Hospital pharmacies and cancer wards keep asking us for a safer way to move chemo drugs between a syringe and our vial and bag adapters. We need the syringe half: a sterile, single-use closed-system injector that leaves no drop, aerosol or exposed sharp before, during or after transfer. Think 10 million a year, at about 40 cents each to make, before packing.

One end takes any Luer lock syringe, so it's a female Luer lock to ISO 80369-7. The other docks in our existing port, which has its own rubber membrane. The port takes a 9 mm round head with two opposed lugs, 2 x 2 mm and 12.6 mm across, through two notches, then a quarter turn clockwise seen from the syringe. The membranes meet on a 4.7 mm face. Behind that face, the lug undersides sit at 5.2 mm and the port's rim ends at 8.4 mm, at 7 mm radius. The sharp end must reach 12 to 16 mm past the meeting face. Keep it under 80 mm long and 25 mm across, or it gets clumsy on a small syringe.

Nurses will abuse it. Undocked, a 35 N push mustn't bring the sharp end out, and screwing on a syringe (0.12 N m) mustn't unlock it. Docked, it mustn't come off while the drug path is open, and it should take a short 35 N pull. No push over 25 N, no turn over 0.15 N m. It must hold 3 bar for 30 seconds, pass 10 ml in about ten seconds and keep back no more than 0.12 ml. Some drugs contain ethanol, and people wipe the end with 70% alcohol. It's used at 2 to 40 °C, is sterilised with ethylene oxide in its pack, and has to work after two years on the shelf.

## Design

**What has to happen, and in what order**

The drug path may open only after the port is locked on, and the port may unlock only after the path has shut. Everything else hangs on that order. The worst loads are 35 N along the axis, either way, 0.12 N m from a syringe being screwed on, and 3 bar inside.

A needle must cross two membranes. I make ours 5.2 mm thick and keep the point 1.5 mm behind it. For a reach of 14.3 mm, the stroke is 1.5 + 5.2 + 14.3 = 21 mm.

**Why three bodies and not two**

The simplest layout is a needle in a grip that slides on a docking head. With only these two, the head must be keyed to the grip so that the hand can turn it. Then nothing knows whether the port is there, and a push on the bench bares the needle.

A screw that advances the needle during the quarter turn also loses. At 21 mm in 90 degrees, the point covers its 1.5 mm gap in about 6 degrees, when the lugs have barely entered the port.

So I put a third body, a safety sleeve, between them. The port's notches hold it still while grip and head turn together. After 90 degrees the sleeve lines up with open grooves in the grip, and the grip can slide. While it is advanced, the sleeve's bands lie in those grooves and prevent turning back.

A return spring would add a piece, and would need a catch to hold the needle forward. At 40 cents I leave it out. The hand pulls the needle back, and rubber friction keeps it where it is put.

**Fitting 21 mm of travel into the length**

The hub floor lies 7.8 mm from the Luer face, the stroke takes 21 mm, and the piston with its membrane takes 42.2 mm. The total is 71 mm. The widest place is the hub, at 20.7 mm.

**Blocking a push on the bench**

The piston's barrel bears on a flange inside the sleeve. Two sleeve lugs stand over a ledge in the grip's mouth. Each pair has 0.15 mm of play, so the injector gives 0.3 mm and the point stays 1.2 mm behind the membrane. The flat part of each lug is about 2.2 mm wide and overlaps the ledge by 0.87 mm, so 35 N gives 35 / (2 x 2.2 x 0.87) = 9 MPa.

For a pull, two keys on the piston's legs pass through the sleeve into blind grooves in the grip. They catch 0.8 mm over a width of 2.1 mm, which gives 35 / (2 x 2.1 x 0.8) = 10 MPa.

**A latch that the port opens**

Two spring wings on the sleeve carry teeth that lie in pockets in the piston's head. The port's rim presses each wing down about 0.9 mm, until a heel stops on the tube at 11 degrees. This swings the tooth out from a catch of about 0.6 mm to a clearance of 0.25 mm.

The wings are part of the sleeve moulding, which saves two springs. They are relaxed in the pack, so two years of storage doesn't take their force away.

At 0.12 N m each tooth carries 120 / (2 x 4.2) = 14 N. A tooth tilts under that torque, and on a square wall it would ride out. The pocket walls therefore lean 8 degrees, and the tooth bears on its flank.

**The needle**

I use 18 gauge stainless 304 tube, 1.3 mm outside and 1.0 mm inside. Its bore holds 0.785 x 55.5 = 44 mm³. The Luer socket ahead of a seated syringe tip holds about 50 more, or some 0.09 ml together. A 16 gauge tube with the same wall would hold 79 mm³ and bring the total to 0.13 ml, over the limit.

A 20 gauge tube passes the flow, but it is too slender. Over the 32 mm that stand free of the hub, and with no help from the seal, it would buckle at about 12 N, against about 42 N for 18 gauge. The hand may push with 25 N.

The point is bent onto the axis, so that it enters the seal's bore cleanly, and its opening faces sideways so that it cuts no core. The opening is under 4 mm long. The 5.2 mm membrane is thicker, so the opening never bridges it.

**Shutting the point in**

Drawn back, the point lies in a chamber between the membrane and a silicone seal. The seal is squeezed about 14% between needle and wall. A floor backs it against pressure, and its tubular spacer reaches to the membrane, so the advancing needle can't drag it forward. The membrane is TPE, clamped under a lip of the piston that is rolled over it hot.

**Materials and tools**

Hub and piston are medical PP, which stands ethanol; polycarbonate could crack there under the hoop stress of a Luer taper. The sleeve is acetal, for its springs and its sliding faces. The grip, which the drug doesn't touch, is stiff ABS.

At 10 million a year these four are injection moulded in many-cavity tools. To keep the tools cheap, every opening faces one of the two halves or a core along the axis, with about 0.5 degrees of draft on the long bores. The hub is moulded round the needle, which three shallow ground rings key in place. Glue would need a further station, and hardly holds on PP.

The membrane is injection moulded and gated on its rim, away from the pierced area. The seal is pressed and cured in a shut mould. The needle is drawn tube, cut, bent, ground and electropolished. Only the tube is bought, to ISO 9626.

**Putting it together**

1. Press the seal through the head onto its floor.
2. Seat the membrane and roll the lip over it.
3. Hold the wings down and push the piston, legs first, into the sleeve until the keys spring into their windows.
4. Push both into the grip's mouth until the keys snap out under the ledge.
5. Snap on the hub with its needle. Two fins on its post come in behind the legs, about 0.3 mm away, so the keys can't give up their 0.8 mm catch.

**Check against the brief**

- Length and width: met, 71 mm and 20.7 mm.
- Reach: met, 14.3 mm.
- Luer: met on size. The mouth is 4.28 mm with a 6% taper, and the two-start thread is 7.78 mm across with a 5 mm lead.
- Port: met on size. The head is 9 mm and the lugs span 12.6 mm.
- Closed until docked: only while the wings hold, as under 0.12 N m below.
- Locked while open: met by the layout, to be proved with the port. The lugs lock in their grooves after 0.85 mm, and the point has 1.5 mm to go.
- No drop or aerosol: to be tested. The Luer end has no valve, so a used syringe must stay on, and the buyer has yet to say whether that suits.
- 35 N push: met for a straight push on the plastic head, with 0.3 mm of play and 9 MPa on ABS that yields at about 40. An off-centre push is to be tested, and so is whether a push on the soft face alone presses the membrane onto the point. That is 2 MPa on the TPE: its bulge must be worked out, and the point set back if it exceeds the gap.
- 35 N pull: to be tested. The keys suit a short pull, not a lasting one. With the needle forward, about 5 N already draws it back, by my estimate. If the buyer can't accept that, the grip needs a catch.
- 0.12 N m undocked: missed once the injector has been docked, as its wings may stay bent and catch poorly. Before that, to be tested on the first mouldings. I estimate that the teeth ride out from about 0.15 N m, and little above 0.12 with soft PP and a poor catch.
- Hand forces: to be tested. I estimate 10 to 20 N to dock, 7 N to drive the needle through and up to 0.14 N m to turn, but the port decides much of both.
- Liquid kept back: to be tested. Needle and socket hold about 0.09 ml, but liquid that seeps into the chamber round the point adds to it. A full chamber adds about 0.03 ml and can pass the limit, so the spacer's bore must be narrowed before release.
- 10 ml in ten seconds: met for water. At 1 ml/s the bore loses about 2.3 kPa to friction, with end losses of the same order. Even at 2 °C that is about 1 N on a 10 ml syringe's plunger.
- 3 bar, alcohol, temperature, sterilising and shelf life: to be tested.
- 40 cents: not costed. The missing spring, the moulded-in wings and needle, the snaps and the simple tools serve it.

Three weak spots are still open. The wing roots work close to the yield of acetal, and past it at one corner by my estimate, so a wing may stay bent after a docking and catch poorly, and screwing on the next syringe could then unlock a used needle. Before release, the wings must be changed so that they stay below yield and their teeth safely hold 0.12 N m, even in soft PP. The length and thickness of their arms have to be worked out together with the catch and lean of the teeth, because thinner arms strain less but also hold the teeth in more weakly. The model doesn't have this change yet: it still has the wings described here. The sleeve is guided over only 7.5 mm of bore when drawn back, so it can rock 2 x 0.08 / 7.5, or 1.2 degrees. What this takes off the lugs' catch in an off-centre push must be worked out, and the guide lengthened if it is too much. Only friction holds the needle forward, and the model has no catch for it.

design.py (build123d, millimetres) builds the pieces and their assembly, and ends with product, the parts list, where each made piece names the folder of its shop programs. Its other words: bodies: what moves as one, the first standing still; joins: how the copies of a body hold; joints: a tree, each at 0 in the pose drawn; after: joints that move first; holds_by: the pair that keeps a setting, or hand, or load; stops: copies that meet at the end of a range; order: each copy with the way it comes from, and how far; show: about six seconds of the product at work; stands: false if it is held, hung or bolted down; set: formed after fitting; limbs: a latch, tab or flap that bends as part of its piece; yearly: how many are made in a year; spec: the ratings, loads, sizes and flows of such a product; turn: leaves its place by turning.

FILE: design.py
"""Closed-system drug transfer injector: a push, a quarter turn and a second push drive the cannula out."""
from math import cos, radians, sin, tan

from build123d import *


LENGTH, STROKE, TURN = 71, 21, 90
PLAY, END_PLAY = 0.15, 0.15  # between mouldings: a side, and along the axis
CLOSE_PLAY, GUIDE_PLAY = 0.1, 0.08  # a side: at keys and the piston's bearings, and of the sleeve in the grip
DRAFT = 0.5

# Hub, from the face of its female Luer lock to ISO 80369-7
LUER_MOUTH, LUER_TAPER, LUER_DEPTH, LUER_D, LUER_L = 4.28, 0.06, 8, 6.7, 5.8
THREAD_D, THREAD_LEAD, THREAD_H, THREAD_ROOT, THREAD_CREST = 7.78, 5, 3.9, 1.2, 0.5
HUB_R, HUB_BORE_R, HUB_BOTTOM, HUB_FLOOR, HUB_TOP = 10.35, 8.95, 6.8, 7.8, 17.5
WINDOW_Y, WINDOW_W, WINDOW_H, WINDOW_TOP = 6, 2.8, 3.9, 11.8
PANEL_W, PANEL_H, PANEL_Z, PANEL_DEPTH = 10, 3, 13.7, 0.1
SOCKET_END, POST_R, POST_FOOT_R, POST_TOP, FIN_W = 9.6, 1.6, 2.8, 32, 1.4
DOG_W, DOG_R, DOG_TOP, TRENCH = 1.2, 7.4, 12.3, 0.65

# Grip cylinder, from its seat on the hub
GRIP_H, WAIST_R, RIM_R, MOUTH_R = 20.8, 8.1, 9, 7.95
FOOT_EDGE, FOOT_H, FLARE_Z, RIM_Z = 0.9, 2.6, 15.5, 18.8
HOLLOW_Z, HOLLOW_H, HOLLOW_DEPTH, HOLLOW_R, HOLLOW_END_R, HOLLOW_ANGLE = 10.1, 14.2, 0.9, 50, 2, 45
LEDGE, LAND_H, LAND_WALL = 18.3, 2.1, 0.9
GUIDE_ANGLES, GUIDE_W, GUIDE_H, GUIDE_R = (21, 37), 1, 1.7, 7
SKIRT_H, SKIRT_WALL, CHEEK_T, NOTCH_FLARE = 9, 1.2, 1.4, 1.2
ARM_H, ARM_W, ARM_ANGLE, BARB = 7.2, 5.6, 44, 0.45
SLIT_W, SLIT_ANGLE = 1.2, 18  # to each side of an arm
CRUSH_W, CRUSH_H, CRUSH = 0.6, 3.5, 0.04

# Safety sleeve, from its rear end
SLEEVE_R, SLEEVE_BORE_R, SLEEVE_H = 5.9, 4.8, 31.5
BAND_W, BAND_R, PAD_R, PAD_H, PLAQUE = 4, 6.45, 6.6, 2.7, 1.4
SLOT_W, SLOT_H, SLOT_Z = 2.3, 10.2, 21.2
WING_X, WING_RISE, WING_PRESS, RELIEF = 7.2, 20, 11, 0.4
WING_ROOT_T, WING_WAIST_T, WING_TIP_T, WING_TAPER_L, RIDGE_W, RIDGE_H = 0.75, 0.65, 1, 3, 0.5, 0.4
PIVOT_X, PIVOT_Z = 2.6, 32.5  # the line about which a wing turns as its arms bend
TOOTH_W, TOOTH_H, TOOTH_FOOT_X, TOOTH_TIP_X, TOOTH_TIP_R = 2, 5.2, 6.3, 5.7, 0.6  # as docked
HEEL_X, HEEL_W, TOOTH_CLEAR = 5.1, 0.6, 0.25  # the wing's stop, and the docked tooth's gap to the head
LUG_R, LUG_H, RAMP_L, RAMP_H, TAIL_RING_H = 6.85, 1.8, 1.8, 0.7, 3.5
FLANGE_TOP, FLANGE_T, CHANNEL_R, CHANNEL_W, KEYWAY_W = 30.5, 1, 5.5, 2.3, 2.6

# Piston, from the ends of its legs
HEAD_R, HEAD_TOP, BARREL_TOP = 4.5, 39, 33.2
BAYONET_SPAN, BAYONET_W, BAYONET_H = 12.6, 2, 2
COLLAR_R, LIP_T, LIP_R = 4.4, 0.5, 2.95
SHANK_R, SHANK_BORE_R, CHAMBER_R, NEEDLE_HOLE_R, SEAT_R, SEAT = 4.2, 2.7, 2.7, 1.1, 3.2, 37.3
LEG_GAP, LEG_ROOT_GAP, LEG_H, LEG_BEND = 4.4, 2.8, 17, 7.5
KEY_W, KEY_H, KEY_R, KEY_LAND = 2.1, 5.6, 6.8, 0.6
LATCH_X, LATCH_FOOT_W, LATCH_Z, LATCH_H, LATCH_LEAN = 3.55, 3.9, 32.6, 4.25, 8

# Membrane, piston seal and 18 gauge thin-wall cannula to ISO 9626
FACE_R, FACE_H = 2.35, 1
MEMBRANE_SQUEEZE = 0.3  # at the lip and again at the seat
SEAL_SEAT_R, SEAL_FLOOR, SEAL_BAND, SEAL_SQUEEZE = 2.6, 27.5, 2.5, 0.2
SEAL_BORE, SEAL_FUNNEL, SEAL_EDGE, SPACER_WALL = 1.05, 0.7, 0.4, 1.2
CANNULA_D = 1.3  # stock tube at the top of the gauge's range, for the nominal 1.27
CANNULA_WALL, CANNULA_L, CANNULA_Z = 0.15, 55.5, 8.8
TIP_BEND, TIP_BEND_R, BEVEL, FACET, FACET_ROLL = 10, 8, 18, 25, 45
RING_ZS, RING_W, RING_DEPTH = (3, 6, 9), 1, 0.05

SLOPE = tan(radians(DRAFT))
PISTON_Z = HUB_FLOOR + STROKE
SLEEVE_Z = PISTON_Z - TRENCH + END_PLAY
LUG_Z = HUB_TOP + LEDGE + END_PLAY - SLEEVE_Z
KEYWAY_TOP = PISTON_Z + KEY_H + END_PLAY - SLEEVE_Z
MEMBRANE_Z = PISTON_Z + SEAT - MEMBRANE_SQUEEZE
HUB_MOUTH_R = HUB_BORE_R + SLOPE * (HUB_TOP - HUB_FLOOR)
SKIRT_R = HUB_BORE_R - CLOSE_PLAY
SKIRT_BORE_R = SKIRT_R - SKIRT_WALL
GRIP_BORE_R = SLEEVE_R + GUIDE_PLAY
BARREL_R = SLEEVE_BORE_R - CLOSE_PLAY
TAIL_BORE_R = SLEEVE_BORE_R + SLOPE * FLANGE_TOP
POCKET_R = COLLAR_R - LIP_T
GAP_W = TOOTH_W + 0.8
# the cannula's end is bent until its back wall, which carries the point, lies on the axis
TIP_L = (TIP_BEND_R + CANNULA_D / 2) / tan(radians(TIP_BEND)) - TIP_BEND_R / sin(radians(TIP_BEND))
SHAFT_L = CANNULA_L - TIP_L * cos(radians(TIP_BEND)) - (TIP_BEND_R + CANNULA_D / 2) * sin(radians(TIP_BEND))
GRINDS = (BEVEL, 0), (FACET, FACET_ROLL), (FACET, -FACET_ROLL)
ON_BASE = (Align.CENTER, Align.CENTER, Align.MIN)
OUTWARD = (Align.MIN, Align.CENTER)


def bar(radius, width, angle=0):
    """A strip along Y across a circle: the outline of two opposite bands, lugs or grooves."""
    with BuildSketch() as strip:
        Circle(radius)
        Rectangle(width, 3 * radius, rotation=angle, mode=Mode.INTERSECT)
    return strip.sketch


def corner(sketch, x, y):
    return sketch.vertices().sort_by_distance((x, y, 0))[0]


def cannula_rings():
    """Shallow ground grooves, which the hub's melt fills to key the cannula"""
    with BuildPart() as rings:
        with BuildSketch(Plane.XZ), Locations([(CANNULA_D / 2, z) for z in RING_ZS]):
            Rectangle(2 * RING_DEPTH, RING_W)
        revolve()
    return rings.part


def make_hub():
    mouth_r, stub_r, cannula_r = LUER_MOUTH / 2, LUER_D / 2, CANNULA_D / 2
    with BuildPart() as thread:
        with BuildLine():
            path = Helix(THREAD_LEAD, THREAD_H, stub_r)
        with BuildSketch(Plane.XZ):
            Polygon((stub_r - 0.1, -THREAD_ROOT / 2), (THREAD_D / 2, -THREAD_CREST / 2),
                    (THREAD_D / 2, THREAD_CREST / 2), (stub_r - 0.1, THREAD_ROOT / 2), align=None)
        sweep(path=path, is_frenet=True)
    with BuildPart() as hub:
        with BuildSketch(Plane.XZ) as section:  # a trench in the floor takes the sleeve's tail
            Polygon((0, 0), (stub_r, 0), (stub_r, LUER_L), (HUB_R, HUB_BOTTOM), (HUB_R, HUB_TOP),
                    (HUB_MOUTH_R, HUB_TOP), (HUB_BORE_R, HUB_FLOOR), (DOG_R - 0.2, HUB_FLOOR),
                    (SLEEVE_R + 0.4, HUB_FLOOR - TRENCH), (SLEEVE_BORE_R, HUB_FLOOR - TRENCH), (SHANK_R, HUB_FLOOR),
                    (POST_FOOT_R + 0.2, HUB_FLOOR), (POST_R + 0.2, SOCKET_END + 1), (POST_R, POST_TOP), (0, POST_TOP),
                    align=None)
            fillet(corner(section, HUB_R, HUB_BOTTOM), 0.5)
            fillet([corner(section, stub_r, 0), corner(section, stub_r, LUER_L)], 0.2)
            chamfer(corner(section, HUB_R, HUB_TOP), 0.15)
        revolve()
        # two fins on the post stand behind the piston's legs, so that the keys cannot leave their grooves
        with BuildSketch(Plane.XY.offset(HUB_FLOOR)):
            add(bar(POST_FOOT_R, FIN_W))
        extrude(amount=POST_TOP - HUB_FLOOR, taper=DRAFT)
        with BuildSketch(Plane.XZ):  # the Luer socket and the cannula's room
            Polygon((0, 0), (mouth_r, 0), (mouth_r - LUER_TAPER * LUER_DEPTH / 2, LUER_DEPTH),
                    (cannula_r + 0.6, SOCKET_END), (cannula_r, SOCKET_END), (cannula_r, POST_TOP), (0, POST_TOP),
                    align=None)
        revolve(mode=Mode.SUBTRACT)
        with Locations((0, 0, CANNULA_Z)):
            add(cannula_rings())
        with Locations((0, 0, THREAD_ROOT / 2 + 0.2)), PolarLocations(0, 2, start_angle=135):
            add(thread)
        with BuildSketch(Plane.YZ):
            with Locations((0, WINDOW_TOP - WINDOW_H / 2)), GridLocations(2 * WINDOW_Y, 0, 2, 1):
                Rectangle(WINDOW_W, WINDOW_H)
        extrude(amount=HUB_R, both=True, mode=Mode.SUBTRACT)
        with BuildSketch(Plane.XY.offset(PANEL_Z)):  # the sunk name panel
            Rectangle(HUB_R + 1, PANEL_W, align=OUTWARD)
            Circle(HUB_R - PANEL_DEPTH, mode=Mode.SUBTRACT)
        extrude(amount=PANEL_H, mode=Mode.SUBTRACT)
        # two dogs pass the Luer torque to the grip
        with BuildSketch(Plane.XY.offset(HUB_FLOOR)), PolarLocations(DOG_R, 2):
            Rectangle(2, DOG_W, align=OUTWARD)
        extrude(amount=DOG_TOP - HUB_FLOOR, taper=DRAFT)
    return hub.part


def make_grip_cylinder():
    groove_w, key_groove_w, notch_w = BAND_W + 2 * PLAY, KEY_W + 2 * CLOSE_PLAY, DOG_W + 2 * CLOSE_PLAY
    key_stop, barb_top = PISTON_Z + KEY_H - HUB_TOP, WINDOW_TOP - CLOSE_PLAY - HUB_TOP
    skirt_end, bore_h = Plane.XY.offset(-SKIRT_H), LEDGE + SKIRT_H
    grow = SLOPE * bore_h
    with BuildPart() as crush_rib:  # four of them centre the skirt in the hub without play
        with BuildSketch(Plane.XZ):
            Polygon((SKIRT_R - 0.1, 0), (SKIRT_R - 0.1, -CRUSH_H - 1),
                    (HUB_MOUTH_R + CRUSH - SLOPE * CRUSH_H, -CRUSH_H), (HUB_MOUTH_R + CRUSH, 0), align=None)
        extrude(amount=CRUSH_W / 2, both=True)
    with BuildPart() as hollow:
        Cylinder(HOLLOW_R, HOLLOW_H)
        fillet(hollow.edges().filter_by(GeomType.CIRCLE), HOLLOW_END_R)
    with BuildPart() as barbs:  # they catch in the hub's windows
        with BuildSketch(Plane.XZ):
            Polygon((SKIRT_R - 0.2, -ARM_H), (SKIRT_R, -ARM_H), (HUB_BORE_R + BARB, barb_top - 0.3),
                    (HUB_BORE_R + BARB, barb_top), (SKIRT_R - 0.2, barb_top), align=None)
        revolve()
        with BuildSketch(), GridLocations(0, 2 * WINDOW_Y, 1, 2):
            Rectangle(2 * HUB_R, WINDOW_W - 2 * PLAY)
        extrude(amount=-SKIRT_H, mode=Mode.INTERSECT)
    with BuildSketch() as land:
        with Locations((groove_w / 2, groove_w / 2)):
            Rectangle(RIM_R, RIM_R, align=Align.MIN)
        Circle(GRIP_BORE_R, mode=Mode.SUBTRACT)
        offset(amount=-LAND_WALL, mode=Mode.SUBTRACT)
        Circle(MOUTH_R + 0.2, mode=Mode.INTERSECT)
    with BuildPart() as grip:
        with BuildSketch(Plane.XZ) as section:
            with BuildLine():
                Polyline((RIM_R, RIM_Z), (RIM_R, GRIP_H), (MOUTH_R, GRIP_H), (MOUTH_R - 0.1, LEDGE), (0, LEDGE),
                         (0, FOOT_H), (GRIP_BORE_R, FOOT_H), (SKIRT_BORE_R, 0.5), (SKIRT_BORE_R + 0.1, -SKIRT_H),
                         (SKIRT_R, -SKIRT_H), (SKIRT_R, 0), (HUB_R, 0), (HUB_R, FOOT_EDGE), (WAIST_R, FOOT_H),
                         (WAIST_R, FLARE_Z))
                TangentArc((WAIST_R, FLARE_Z), (RIM_R, RIM_Z), tangent=(0, 1))
            make_face()
            fillet(corner(section, WAIST_R, FOOT_H), 1)
            fillet(corner(section, HUB_R, FOOT_EDGE), 0.4)
            fillet([corner(section, RIM_R, RIM_Z), corner(section, RIM_R, GRIP_H)], 0.6)
        revolve()
        with Locations((0, 0, HOLLOW_Z)), PolarLocations(WAIST_R - HOLLOW_DEPTH + HOLLOW_R, 4, HOLLOW_ANGLE):
            add(hollow, mode=Mode.SUBTRACT)
        fillet(grip.edges(Select.NEW), 0.8)
        # on the ledge two cored lands end the quarter turn both ways, and small ribs steady the lugs on their way
        with BuildSketch(Plane.XY.offset(LEDGE)), PolarLocations(0, 2, start_angle=90):
            add(land)
        extrude(amount=LAND_H)
        with BuildSketch(Plane.XY.offset(LEDGE)):
            for angle in GUIDE_ANGLES:
                with PolarLocations(GUIDE_R, 2, start_angle=angle):
                    RectangleRounded(1.3, GUIDE_W, 0.3, align=OUTWARD)
        extrude(amount=GUIDE_H)
        # cheeks carry the key grooves on through the skirt
        with BuildSketch(Plane.XY.offset(FOOT_H)):
            add(bar(WAIST_R - 0.1, key_groove_w + 2 * CHEEK_T))
        extrude(amount=-FOOT_H - SKIRT_H, taper=DRAFT)
        # the bore, open grooves for the sleeve's lugs and blind ones for the piston's keys
        with Locations((0, 0, -SKIRT_H)):
            Cone(GRIP_BORE_R + grow, GRIP_BORE_R, bore_h, align=ON_BASE, mode=Mode.SUBTRACT)
        with BuildSketch(skirt_end):
            add(bar(LUG_R + PLAY + grow, groove_w + 2 * grow, 90))
        extrude(amount=bore_h, taper=DRAFT, mode=Mode.SUBTRACT)
        with BuildSketch(skirt_end):
            add(bar(KEY_R + CLOSE_PLAY + grow, key_groove_w + 2 * grow))
        extrude(amount=key_stop + SKIRT_H, taper=DRAFT, mode=Mode.SUBTRACT)
        # slits leave each barb on a springy arm; the rest of the skirt is longer, and pilots the hub
        # before the point reaches the seal
        for arm in (ARM_ANGLE, -ARM_ANGLE):
            for angle, width, height in ((arm - SLIT_ANGLE, SLIT_W, SKIRT_H), (arm + SLIT_ANGLE, SLIT_W, SKIRT_H),
                                         (arm, ARM_W, SKIRT_H - ARM_H)):
                with BuildSketch(skirt_end), PolarLocations(SKIRT_BORE_R - 0.4, 2, start_angle=angle):
                    Rectangle(2 * SKIRT_WALL, width, align=OUTWARD)
                extrude(amount=height, taper=DRAFT, mode=Mode.SUBTRACT)
        add(barbs)
        with PolarLocations(0, 4):
            add(crush_rib)
        with BuildSketch(Plane.YZ), Locations((0, -SKIRT_H)):  # flared notches find the hub's dogs
            Rectangle(notch_w, 2 * (DOG_TOP - HUB_TOP + SKIRT_H + 0.3))
            RegularPolygon(notch_w / 2 + NOTCH_FLARE, 4)
        extrude(amount=HUB_R, both=True, mode=Mode.SUBTRACT)
    return grip.part


def sleeve_bore():
    """Drafted from the rear end up to the flange"""
    with BuildPart() as bore:
        Cone(TAIL_BORE_R, SLEEVE_BORE_R, FLANGE_TOP, align=ON_BASE)
        extrude(bore.faces().sort_by(Axis.Z)[-1], 2 * TOOTH_H)
    return bore.part


def key_channels():
    """One behind each band, drafted to the front, for the piston's keys to pass at assembly."""
    with BuildPart() as channels:
        with BuildSketch(Plane.XY.offset(LUG_Z)):
            add(bar(CHANNEL_R, CHANNEL_W))
        extrude(amount=SLEEVE_H, taper=-DRAFT)
    return channels.part


def wing_tooth():
    """Drawn as docked, clear of the head and with its heel stopped on the tube, then swung back into the latch."""
    with BuildPart() as tooth:
        with BuildSketch(Plane.XZ) as outline, Locations((0, SLEEVE_H)):
            Polygon((HEEL_X, 0), (HEEL_X + HEEL_W, 0), (TOOTH_FOOT_X, 2), (TOOTH_TIP_X, TOOTH_H),
                    (HEAD_R, TOOTH_H), (HEAD_R, 2), align=None)
            fillet(corner(outline, TOOTH_TIP_X, SLEEVE_H + TOOTH_H), TOOTH_TIP_R)
        extrude(amount=TOOTH_W / 2, both=True)
        with Locations((0, 0, SLEEVE_H)):
            Cone(SLEEVE_BORE_R + CLOSE_PLAY, HEAD_R + TOOTH_CLEAR, TOOTH_H, align=ON_BASE, mode=Mode.SUBTRACT)
    return tooth.part.rotate(Axis((PIVOT_X, 0, PIVOT_Z), (0, 1, 0)), -WING_PRESS)


def make_safety_sleeve():
    slant, wing_z = cos(radians(WING_RISE)), SLEEVE_H + RELIEF
    root, tip = BAND_W / 2 / slant, WING_X / slant
    pad_z, crest = wing_z + WING_ROOT_T / slant - PAD_H, WING_TIP_T + RIDGE_H
    # a half ring that springs from both bands, with arms tapered to bend evenly; the port's rim presses on its ridge
    with BuildPart() as wing:
        with BuildSketch(Plane.XZ):
            Polygon((root, 0), (tip + 1, 0), (tip + 1, crest), (tip - RIDGE_W / 2, crest), (tip - RIDGE_W, WING_TIP_T),
                    (root + WING_TAPER_L + 1, WING_TIP_T), (root + WING_TAPER_L, WING_WAIST_T), (root, WING_ROOT_T),
                    align=None)
        extrude(amount=PAD_R, both=True)
        with BuildSketch():
            Ellipse(tip, BAND_R)
        extrude(amount=2 * crest, dir=Vector(0, 0, 1).rotate(Axis.Y, WING_PRESS), mode=Mode.INTERSECT)
    with BuildPart() as ramp:  # lifts each lug back onto the ledge against the wings' push
        with BuildSketch(Plane.XZ), Locations((BAND_W / 2, LUG_Z)):
            Polygon((-RAMP_L, 0), (0, 0), (0, RAMP_H), align=None)
        extrude(amount=RIM_R)
    with BuildPart() as keyway:  # a key comes down its channel, and makes its quarter turn in this window
        side = KEYWAY_W / 2
        with BuildSketch(Plane.XZ.offset(-side)):
            Polygon((-side, TAIL_RING_H), (RIM_R, TAIL_RING_H), (RIM_R, KEYWAY_TOP), (side + 1, KEYWAY_TOP),
                    (side, KEYWAY_TOP + 0.4), (side, LUG_Z), (-side, LUG_Z), align=None)
        extrude(amount=RIM_R)
    with BuildPart() as sleeve:
        for radius, z, height in (BAND_R, LUG_Z, SLEEVE_H - LUG_Z), (LUG_R, LUG_Z, LUG_H), (PAD_R, pad_z, PAD_H):
            with BuildSketch(Plane.XY.offset(z)) as band:
                add(bar(radius, BAND_W))
                fillet(band.vertices(), 0.15)
            extrude(amount=height)
        with PolarLocations(0, 2):
            add(ramp, mode=Mode.SUBTRACT)
        with BuildSketch(Plane.XZ):  # the tube; its long tail follows the draft of the grip's bore
            Polygon((0, 0), (SLEEVE_R - 0.1, 0), (SLEEVE_R + SLOPE * LUG_Z, 0.3), (SLEEVE_R, KEYWAY_TOP),
                    (SLEEVE_R, SLEEVE_H), (0, SLEEVE_H), align=None)
        revolve()
        with Locations((0, -PAD_R, pad_z + PAD_H / 2)):
            Box(PLAQUE, 0.16, PLAQUE)
        with PolarLocations(0, 2):
            with Locations(Location((0, 0, wing_z - BAND_W / 2 * tan(radians(WING_RISE))), (0, -WING_RISE, 0))):
                add(wing)
        with BuildSketch(Plane.XZ), Locations((0, SLEEVE_H + RELIEF / 2)), GridLocations(BAND_W, 0, 2, 1):
            Circle(RELIEF / 2)  # a round relief under each root
        extrude(amount=LUG_R, both=True, mode=Mode.SUBTRACT)
        add(sleeve_bore(), mode=Mode.SUBTRACT)
        # the piston's barrel bears on a flange, broken under the teeth and at the channels
        with BuildSketch(Plane.XY.offset(FLANGE_TOP)):
            Circle(CHANNEL_R)
            Circle(SHANK_R + CLOSE_PLAY, mode=Mode.SUBTRACT)
            Rectangle(2 * LUG_R, GAP_W, mode=Mode.SUBTRACT)
        extrude(amount=-FLANGE_T)
        add(key_channels(), mode=Mode.SUBTRACT)
        with BuildSketch(Plane.XZ), Locations((0, SLOT_Z)):
            SlotOverall(SLOT_H, SLOT_W, rotation=90)
        extrude(amount=LUG_R, both=True, mode=Mode.SUBTRACT)
        for y in (BAND_R, -BAND_R):
            band_face = sleeve.faces().sort_by_distance((0, y, SLOT_Z - SLOT_H))[0]
            fillet(band_face.inner_wires()[0].edges(), 0.2)
        with PolarLocations(0, 2):
            add(keyway, mode=Mode.SUBTRACT)
            add(wing_tooth())
    return sleeve.part


def shank_bore():
    """(radius, z) of the room for the hub's post, from the seal's floor down to the legs' flared ends"""
    return [(NEEDLE_HOLE_R, SEAL_FLOOR), (NEEDLE_HOLE_R + 0.05, SEAL_FLOOR - 0.6), (SHANK_BORE_R, SEAL_FLOOR - 1.2),
            (SHANK_BORE_R + SLOPE * SEAL_FLOOR, 1), (POST_FOOT_R + 0.5, 0)]


def make_piston():
    barrel_z, heel_r = SLEEVE_Z + FLANGE_TOP + END_PLAY - PISTON_Z, TAIL_BORE_R - PLAY
    key_z = SLEEVE_Z + TAIL_RING_H + 3 * END_PLAY - PISTON_Z
    with BuildPart() as keys:  # their heels run in the sleeve's tail ring, and a rib ties each to its leg
        with BuildSketch(Plane.XZ):
            Polygon((SHANK_R - 0.4, 0), (heel_r - 0.2, 0), (heel_r, 0.3), (heel_r, key_z), (CHANNEL_R, key_z),
                    (KEY_R, KEY_H - KEY_LAND), (KEY_R, KEY_H), (BARREL_R, KEY_H), (BARREL_R, KEY_H + 2),
                    (SHANK_R - 0.4, LEG_H), align=None)
        revolve()
        Box(KEY_W, 3 * KEY_R, LEG_H, align=ON_BASE, mode=Mode.INTERSECT)
    with BuildPart() as lug:
        with Locations((POCKET_R + 0.2, 0, HEAD_TOP)):
            Box(BAYONET_SPAN / 2 - POCKET_R - 0.2, BAYONET_W, BAYONET_H, align=(*OUTWARD, Align.MAX))
        fillet(lug.edges().filter_by(Axis.X), 0.25)
    # a wing's tooth latches here; the walls lean as the tooth does under torque, and so don't cam it out
    with BuildPart() as latch_pocket:
        with BuildSketch(Plane.YZ.offset(LATCH_X)), Locations((0, LATCH_Z + LATCH_H / 2)):
            Trapezoid(LATCH_FOOT_W, LATCH_H, 90 - LATCH_LEAN)
        extrude(amount=1.5)
    with BuildPart() as piston:
        with BuildSketch(Plane.XZ):
            with BuildLine():
                Polyline((POCKET_R, HEAD_TOP), (SEAT_R + 0.05, HEAD_TOP), (SEAT_R, SEAT), (CHAMBER_R, SEAT),
                         (SEAL_SEAT_R, SEAL_FLOOR), *shank_bore(), (SHANK_R, 0), (SHANK_R, barrel_z),
                         (BARREL_R, barrel_z), (BARREL_R, BARREL_TOP), (HEAD_R, BARREL_TOP + 0.6), (HEAD_R, HEAD_TOP),
                         (COLLAR_R, HEAD_TOP))
                # the lip, rolled over the membrane
                outer = JernArc((COLLAR_R, HEAD_TOP), (0, 1), COLLAR_R - LIP_R, 90)
                inner = JernArc((POCKET_R, HEAD_TOP), (0, 1), POCKET_R - LIP_R, 90)
                Line(outer @ 1, inner @ 1)
            make_face()
        revolve()
        # a tapered slot parts the rear into two legs, no longer than the keys need to spring in
        with BuildSketch(Plane.YZ) as slot:
            Polygon((-LEG_GAP / 2, 0), (LEG_GAP / 2, 0), (LEG_ROOT_GAP / 2, LEG_H), (-LEG_ROOT_GAP / 2, LEG_H),
                    align=None)
            fillet(slot.vertices().group_by(Axis.Y)[-1], LEG_ROOT_GAP / 2)
        extrude(amount=HEAD_R, both=True, mode=Mode.SUBTRACT)
        add(keys)
        with PolarLocations(0, 2):
            add(latch_pocket, mode=Mode.SUBTRACT)
            add(lug)
    return piston.part


def make_membrane():  # at its free size
    top, rim_z = LENGTH - MEMBRANE_Z, PISTON_Z + HEAD_TOP - MEMBRANE_Z
    plug_r, shoulder = SEAT_R + PLAY, rim_z + POCKET_R - LIP_R + MEMBRANE_SQUEEZE
    with BuildPart() as membrane:
        with BuildSketch(Plane.XZ) as section:  # solid, and thicker than the cannula's bevel is long
            Polygon((0, 0), (plug_r, 0), (plug_r, rim_z), (POCKET_R, rim_z), (POCKET_R, shoulder), (LIP_R, shoulder),
                    (LIP_R, top - FACE_H), (FACE_R, top - FACE_H), (FACE_R, top), (0, top), align=None)
            chamfer(corner(section, plug_r, 0), 0.2)
            fillet(corner(section, POCKET_R, shoulder), 0.9)
            fillet(corner(section, LIP_R, top - FACE_H), 0.5)
            fillet(corner(section, FACE_R, top), 0.5)
        revolve()
    return membrane.part


def make_piston_seal():  # at its free size; its spacer reaches to the membrane, which holds it on its floor
    seal_r, bore_r, room_r = SEAL_SEAT_R + SEAL_SQUEEZE, SEAL_BORE / 2, SEAL_SEAT_R - SPACER_WALL
    with BuildPart() as seal:
        with BuildSketch(Plane.XZ) as section:
            Polygon((bore_r, 0), (seal_r, 0), (seal_r, SEAL_BAND), (SEAL_SEAT_R - 0.1, SEAL_BAND + SEAL_EDGE),
                    (SEAL_SEAT_R - 0.1, SEAT - SEAL_FLOOR), (room_r, SEAT - SEAL_FLOOR),
                    (room_r - 0.1, SEAL_BAND + SEAL_FUNNEL), (bore_r, SEAL_BAND), align=None)
            chamfer(corner(section, bore_r, 0), SEAL_FUNNEL)
            chamfer(corner(section, seal_r, 0), SEAL_EDGE)
        revolve()
    return seal.part


def make_cannula():  # it gets a film of silicone oil once it is in the hub
    with BuildPart() as cannula:
        with BuildLine(Plane.YZ):
            Line((0, 0), (0, SHAFT_L))
            bend = CenterArc((-TIP_BEND_R, SHAFT_L), TIP_BEND_R, 0, TIP_BEND)
            Line(bend @ 1, bend @ 1 + (bend % 1) * (TIP_L + CANNULA_WALL))
        with BuildSketch():
            Circle(CANNULA_D / 2)
            Circle(CANNULA_D / 2 - CANNULA_WALL, mode=Mode.SUBTRACT)
        sweep()
        add(cannula_rings(), mode=Mode.SUBTRACT)
        # a non-coring lancet point: the opening faces sideways, and the point enters the seal's bore freely
        for angle, roll in GRINDS:
            face = Location((0, 0, CANNULA_L), (TIP_BEND, 0, roll)) * Rot(X=90 - angle)
            split(bisect_by=Plane(face), keep=Keep.BOTTOM)
    return cannula.part


if __name__ == "__main__":
    assembly = Compound(children=[
        Location((0, 0, 0)) * make_hub(),  # Hub-1
        Location((0, 0, CANNULA_Z)) * make_cannula(),  # Cannula-1
        Location((0, 0, HUB_TOP)) * make_grip_cylinder(),  # Grip cylinder-1
        Location((0, 0, SLEEVE_Z)) * make_safety_sleeve(),  # Safety sleeve-1
        Location((0, 0, PISTON_Z)) * make_piston(),  # Piston-1
        Location((0, 0, PISTON_Z + SEAL_FLOOR)) * make_piston_seal(),  # Piston seal-1
        Location((0, 0, MEMBRANE_Z)) * make_membrane(),  # Membrane-1
    ])

HUB, CANNULA, GRIP, SLEEVE = "Hub-1", "Cannula-1", "Grip cylinder-1", "Safety sleeve-1"
PISTON, SEAL, MEMBRANE = "Piston-1", "Piston seal-1", "Membrane-1"
UP, DOWN = [0, 0, 1], [0, 0, -1]
WINGS = {"right wing": 1, "left wing": -1}
DOCKED = dict.fromkeys(WINGS, WING_PRESS)
LEG_ROOT = LEG_H - LEG_ROOT_GAP / 2
FINGER = [*[(WAIST_R - HOLLOW_DEPTH) * cos(radians(HOLLOW_ANGLE))] * 2, HUB_TOP + HOLLOW_Z]
TURN_DRAG = [[PISTON, SLEEVE], [GRIP, SLEEVE], "bayonet friction in the port"]
STROKE_DRAG = [[SEAL, CANNULA], [MEMBRANE, CANNULA], "puncture of this and the port's septum, and its drag"]

product = {
    "name": "Closed-system drug transfer injector, Luer lock",
    "yearly": 10_000_000,
    "pieces": {
        "Hub": {"folder": "hub", "material": "PP medical", "finish": "white plastic"},
        "Cannula": {"folder": "cannula", "material": "stainless steel 304", "finish": "stainless steel"},
        "Grip cylinder": {"folder": "grip_cylinder", "material": "ABS", "finish": "white plastic"},
        "Safety sleeve": {"folder": "safety_sleeve", "material": "acetal (POM)", "finish": "#0c4596 plastic"},
        "Piston": {"folder": "piston", "material": "PP medical", "finish": "frosted clear plastic", "set": True},
        "Piston seal": {"folder": "piston_seal", "material": "silicone", "finish": "#e2e0e2 rubber"},
        "Membrane": {"folder": "membrane", "material": "TPE", "finish": "#cfc6bc rubber"},
    },
    "bodies": {"sleeve": [SLEEVE], "piston": [PISTON, SEAL, MEMBRANE], "grip": [GRIP, HUB, CANNULA]},
    # the stake is the piston's collar, rolled hot over the membrane, which in turn shuts the seal in
    "joins": [[HUB, CANNULA, "overmould"], [HUB, GRIP, "snap"], [PISTON, MEMBRANE, "stake"], [SEAL, PISTON, "press"]],
    # the port presses both wings at once; the legs bend only at assembly, before the hub's fins come in behind them
    "limbs": [{"name": name, "of": SLEEVE, "at": [side * PIVOT_X, 0, SLEEVE_Z + PIVOT_Z],
               "axis": [0, side, 0], "range": [0, WING_PRESS],
               "box": [[min(side * BAND_W / 2, side * RIM_R), -RIM_R, SLEEVE_H + 0.02],
                       [max(side * BAND_W / 2, side * RIM_R), RIM_R, SLEEVE_H + TOOTH_H + 1]]}
              for name, side in WINGS.items()]
    + [{"name": name, "of": PISTON, "at": [0, side * (SHANK_R + SHANK_BORE_R) / 2, PISTON_Z + LEG_ROOT],
        "axis": [-side, 0, 0], "range": [0, LEG_BEND],
        "box": [[-SHANK_R, min(0, side * RIM_R), -1], [SHANK_R, max(0, side * RIM_R), LEG_ROOT]]}
       for name, side in (("rear leg", 1), ("front leg", -1))],
    "joints": [
        {"name": "turn", "type": "hinge", "on": "sleeve", "moves": "piston", "at": [0, 0, SLEEVE_Z + FLANGE_TOP],
         "axis": UP, "range": [0, TURN], "after": DOCKED},
        # the pierced membranes hold the stroke too, and more firmly than the seal does
        {"name": "stroke", "type": "slide", "on": "piston", "moves": "grip", "at": [0, 0, PISTON_Z],
         "axis": UP, "range": [0, STROKE], "after": {**DOCKED, "turn": TURN}, "holds_by": [SEAL, CANNULA]},
    ],
    "stops": [{"joint": "turn", "at": 0, "between": [GRIP, SLEEVE]},
              {"joint": "turn", "at": TURN, "between": [GRIP, SLEEVE]},
              {"joint": "stroke", "at": 0, "between": [GRIP, "front leg"]},
              {"joint": "stroke", "at": STROKE, "between": [HUB, "front leg"]},
              *[{"joint": name, "at": WING_PRESS, "between": [name, SLEEVE]} for name in WINGS]],
    "order": [
        {"put": [MEMBRANE]},
        {"group": "chamber", "steps": [{"put": [PISTON]}, {"put": [SEAL], "from": UP, "travel": 16}]},
        {"put": ["@chamber"], "from": DOWN, "travel": 8},
        {"put": [SLEEVE], "from": DOWN, "travel": 40},
        {"put": [GRIP], "from": DOWN, "travel": 12},
        # the hub is moulded round the cannula, not slid onto it
        {"group": "needle hub", "steps": [{"put": [CANNULA]}, {"put": [HUB], "from": DOWN, "travel": 26}]},
        {"put": ["@needle hub"], "from": DOWN, "travel": 58},
    ],
    "show": [{"move": DOCKED, "seconds": 0.6}, {"move": {"turn": TURN}, "seconds": 1},
             {"move": {"stroke": STROKE}, "seconds": 1.6}, {"move": {"stroke": 0}, "seconds": 1.4},
             {"move": {"turn": 0}, "seconds": 1}, {"move": dict.fromkeys(WINGS, 0), "seconds": 0.4}],
    "stands": False,
    "spec": {
        "size": [2 * HUB_R, 2 * HUB_R, LENGTH],
        "mates": [[HUB, "luer female lock"]],
        "wetted": [HUB, CANNULA, MEMBRANE, PISTON, SEAL], "meets": ["water", "ethanol"], "range_c": [2, 40], "bar": 3,
        # to the point only: drawn back it opens into the shut chamber, advanced into the port
        "flows": [{"of": "water", "bar": 3, "in": [0, 0, 1], "out": [0, 0, CANNULA_Z + CANNULA_L - 6], "bore": 0.9}],
        "loads": [{"in": HUB, "bar": 3}, {"joint": "stroke", "newtons": 35}, {"joint": "turn", "newton_metres": 0.12},
                  {"on": HUB, "newtons": 35, "way": DOWN, "at": [0, 0, 0]}],
        "acts": [
            {"act": "lift", "mate": "peel pack", "grip": GRIP, "at": FINGER, "by": ["weight"],
             "curve": [[0, 0], [1, 0.06], [30, 0.06]], "source": "worked"},
            {"act": "luer lock", "mate": "luer male lock syringe 10 ml", "grip": HUB, "at": [0, 0, 0],
             "by": ["luer taper"], "curve": [[0, 2], [180, 5], [225, 40], [270, 100]], "source": "usual values"},
            # one push on the grip, in which the port's rim presses both wings and the membranes meet
            *[{"act": f"push into the port, {name}", "joint": name, "from": 0, "to": WING_PRESS, "grip": SLEEVE,
               "at": [side * (WING_X - RIDGE_W / 2), 0, SLEEVE_Z + SLEEVE_H + 3.7], "hold": GRIP, "by": [SLEEVE],
               "curve": [[0, 0], [WING_PRESS, 3.6]], "source": "worked"} for name, side in WINGS.items()],
            # the other hand holds the port, which holds the sleeve; the port's drag is assumed
            *[{"act": act, "joint": joint, "from": curve[0][0], "to": curve[-1][0], "grip": GRIP, "at": FINGER,
               "hold": SLEEVE, "by": by, "curve": curve, "source": "estimated"} for act, joint, by, curve in (
                ("turn to couple", "turn", TURN_DRAG, [[0, 0], [5, 40], [20, 78], [85, 78], [TURN, 100]]),
                ("push the cannula through", "stroke", STROKE_DRAG,
                 [[0, 0], [0.5, 1.3], [1.5, 1.3], [7, 6], [12, 7], [15, 4.5], [STROKE, 4.5]]),
                ("pull the cannula back", "stroke", STROKE_DRAG,
                 [[STROKE, 0], [20.5, 5], [15, 4.5], [1.5, 1.3], [0, 1.3]]),
                ("turn back to uncouple", "turn", TURN_DRAG, [[TURN, 0], [85, 95], [75, 78], [20, 78], [0, 40]]))],
        ],
    },
}
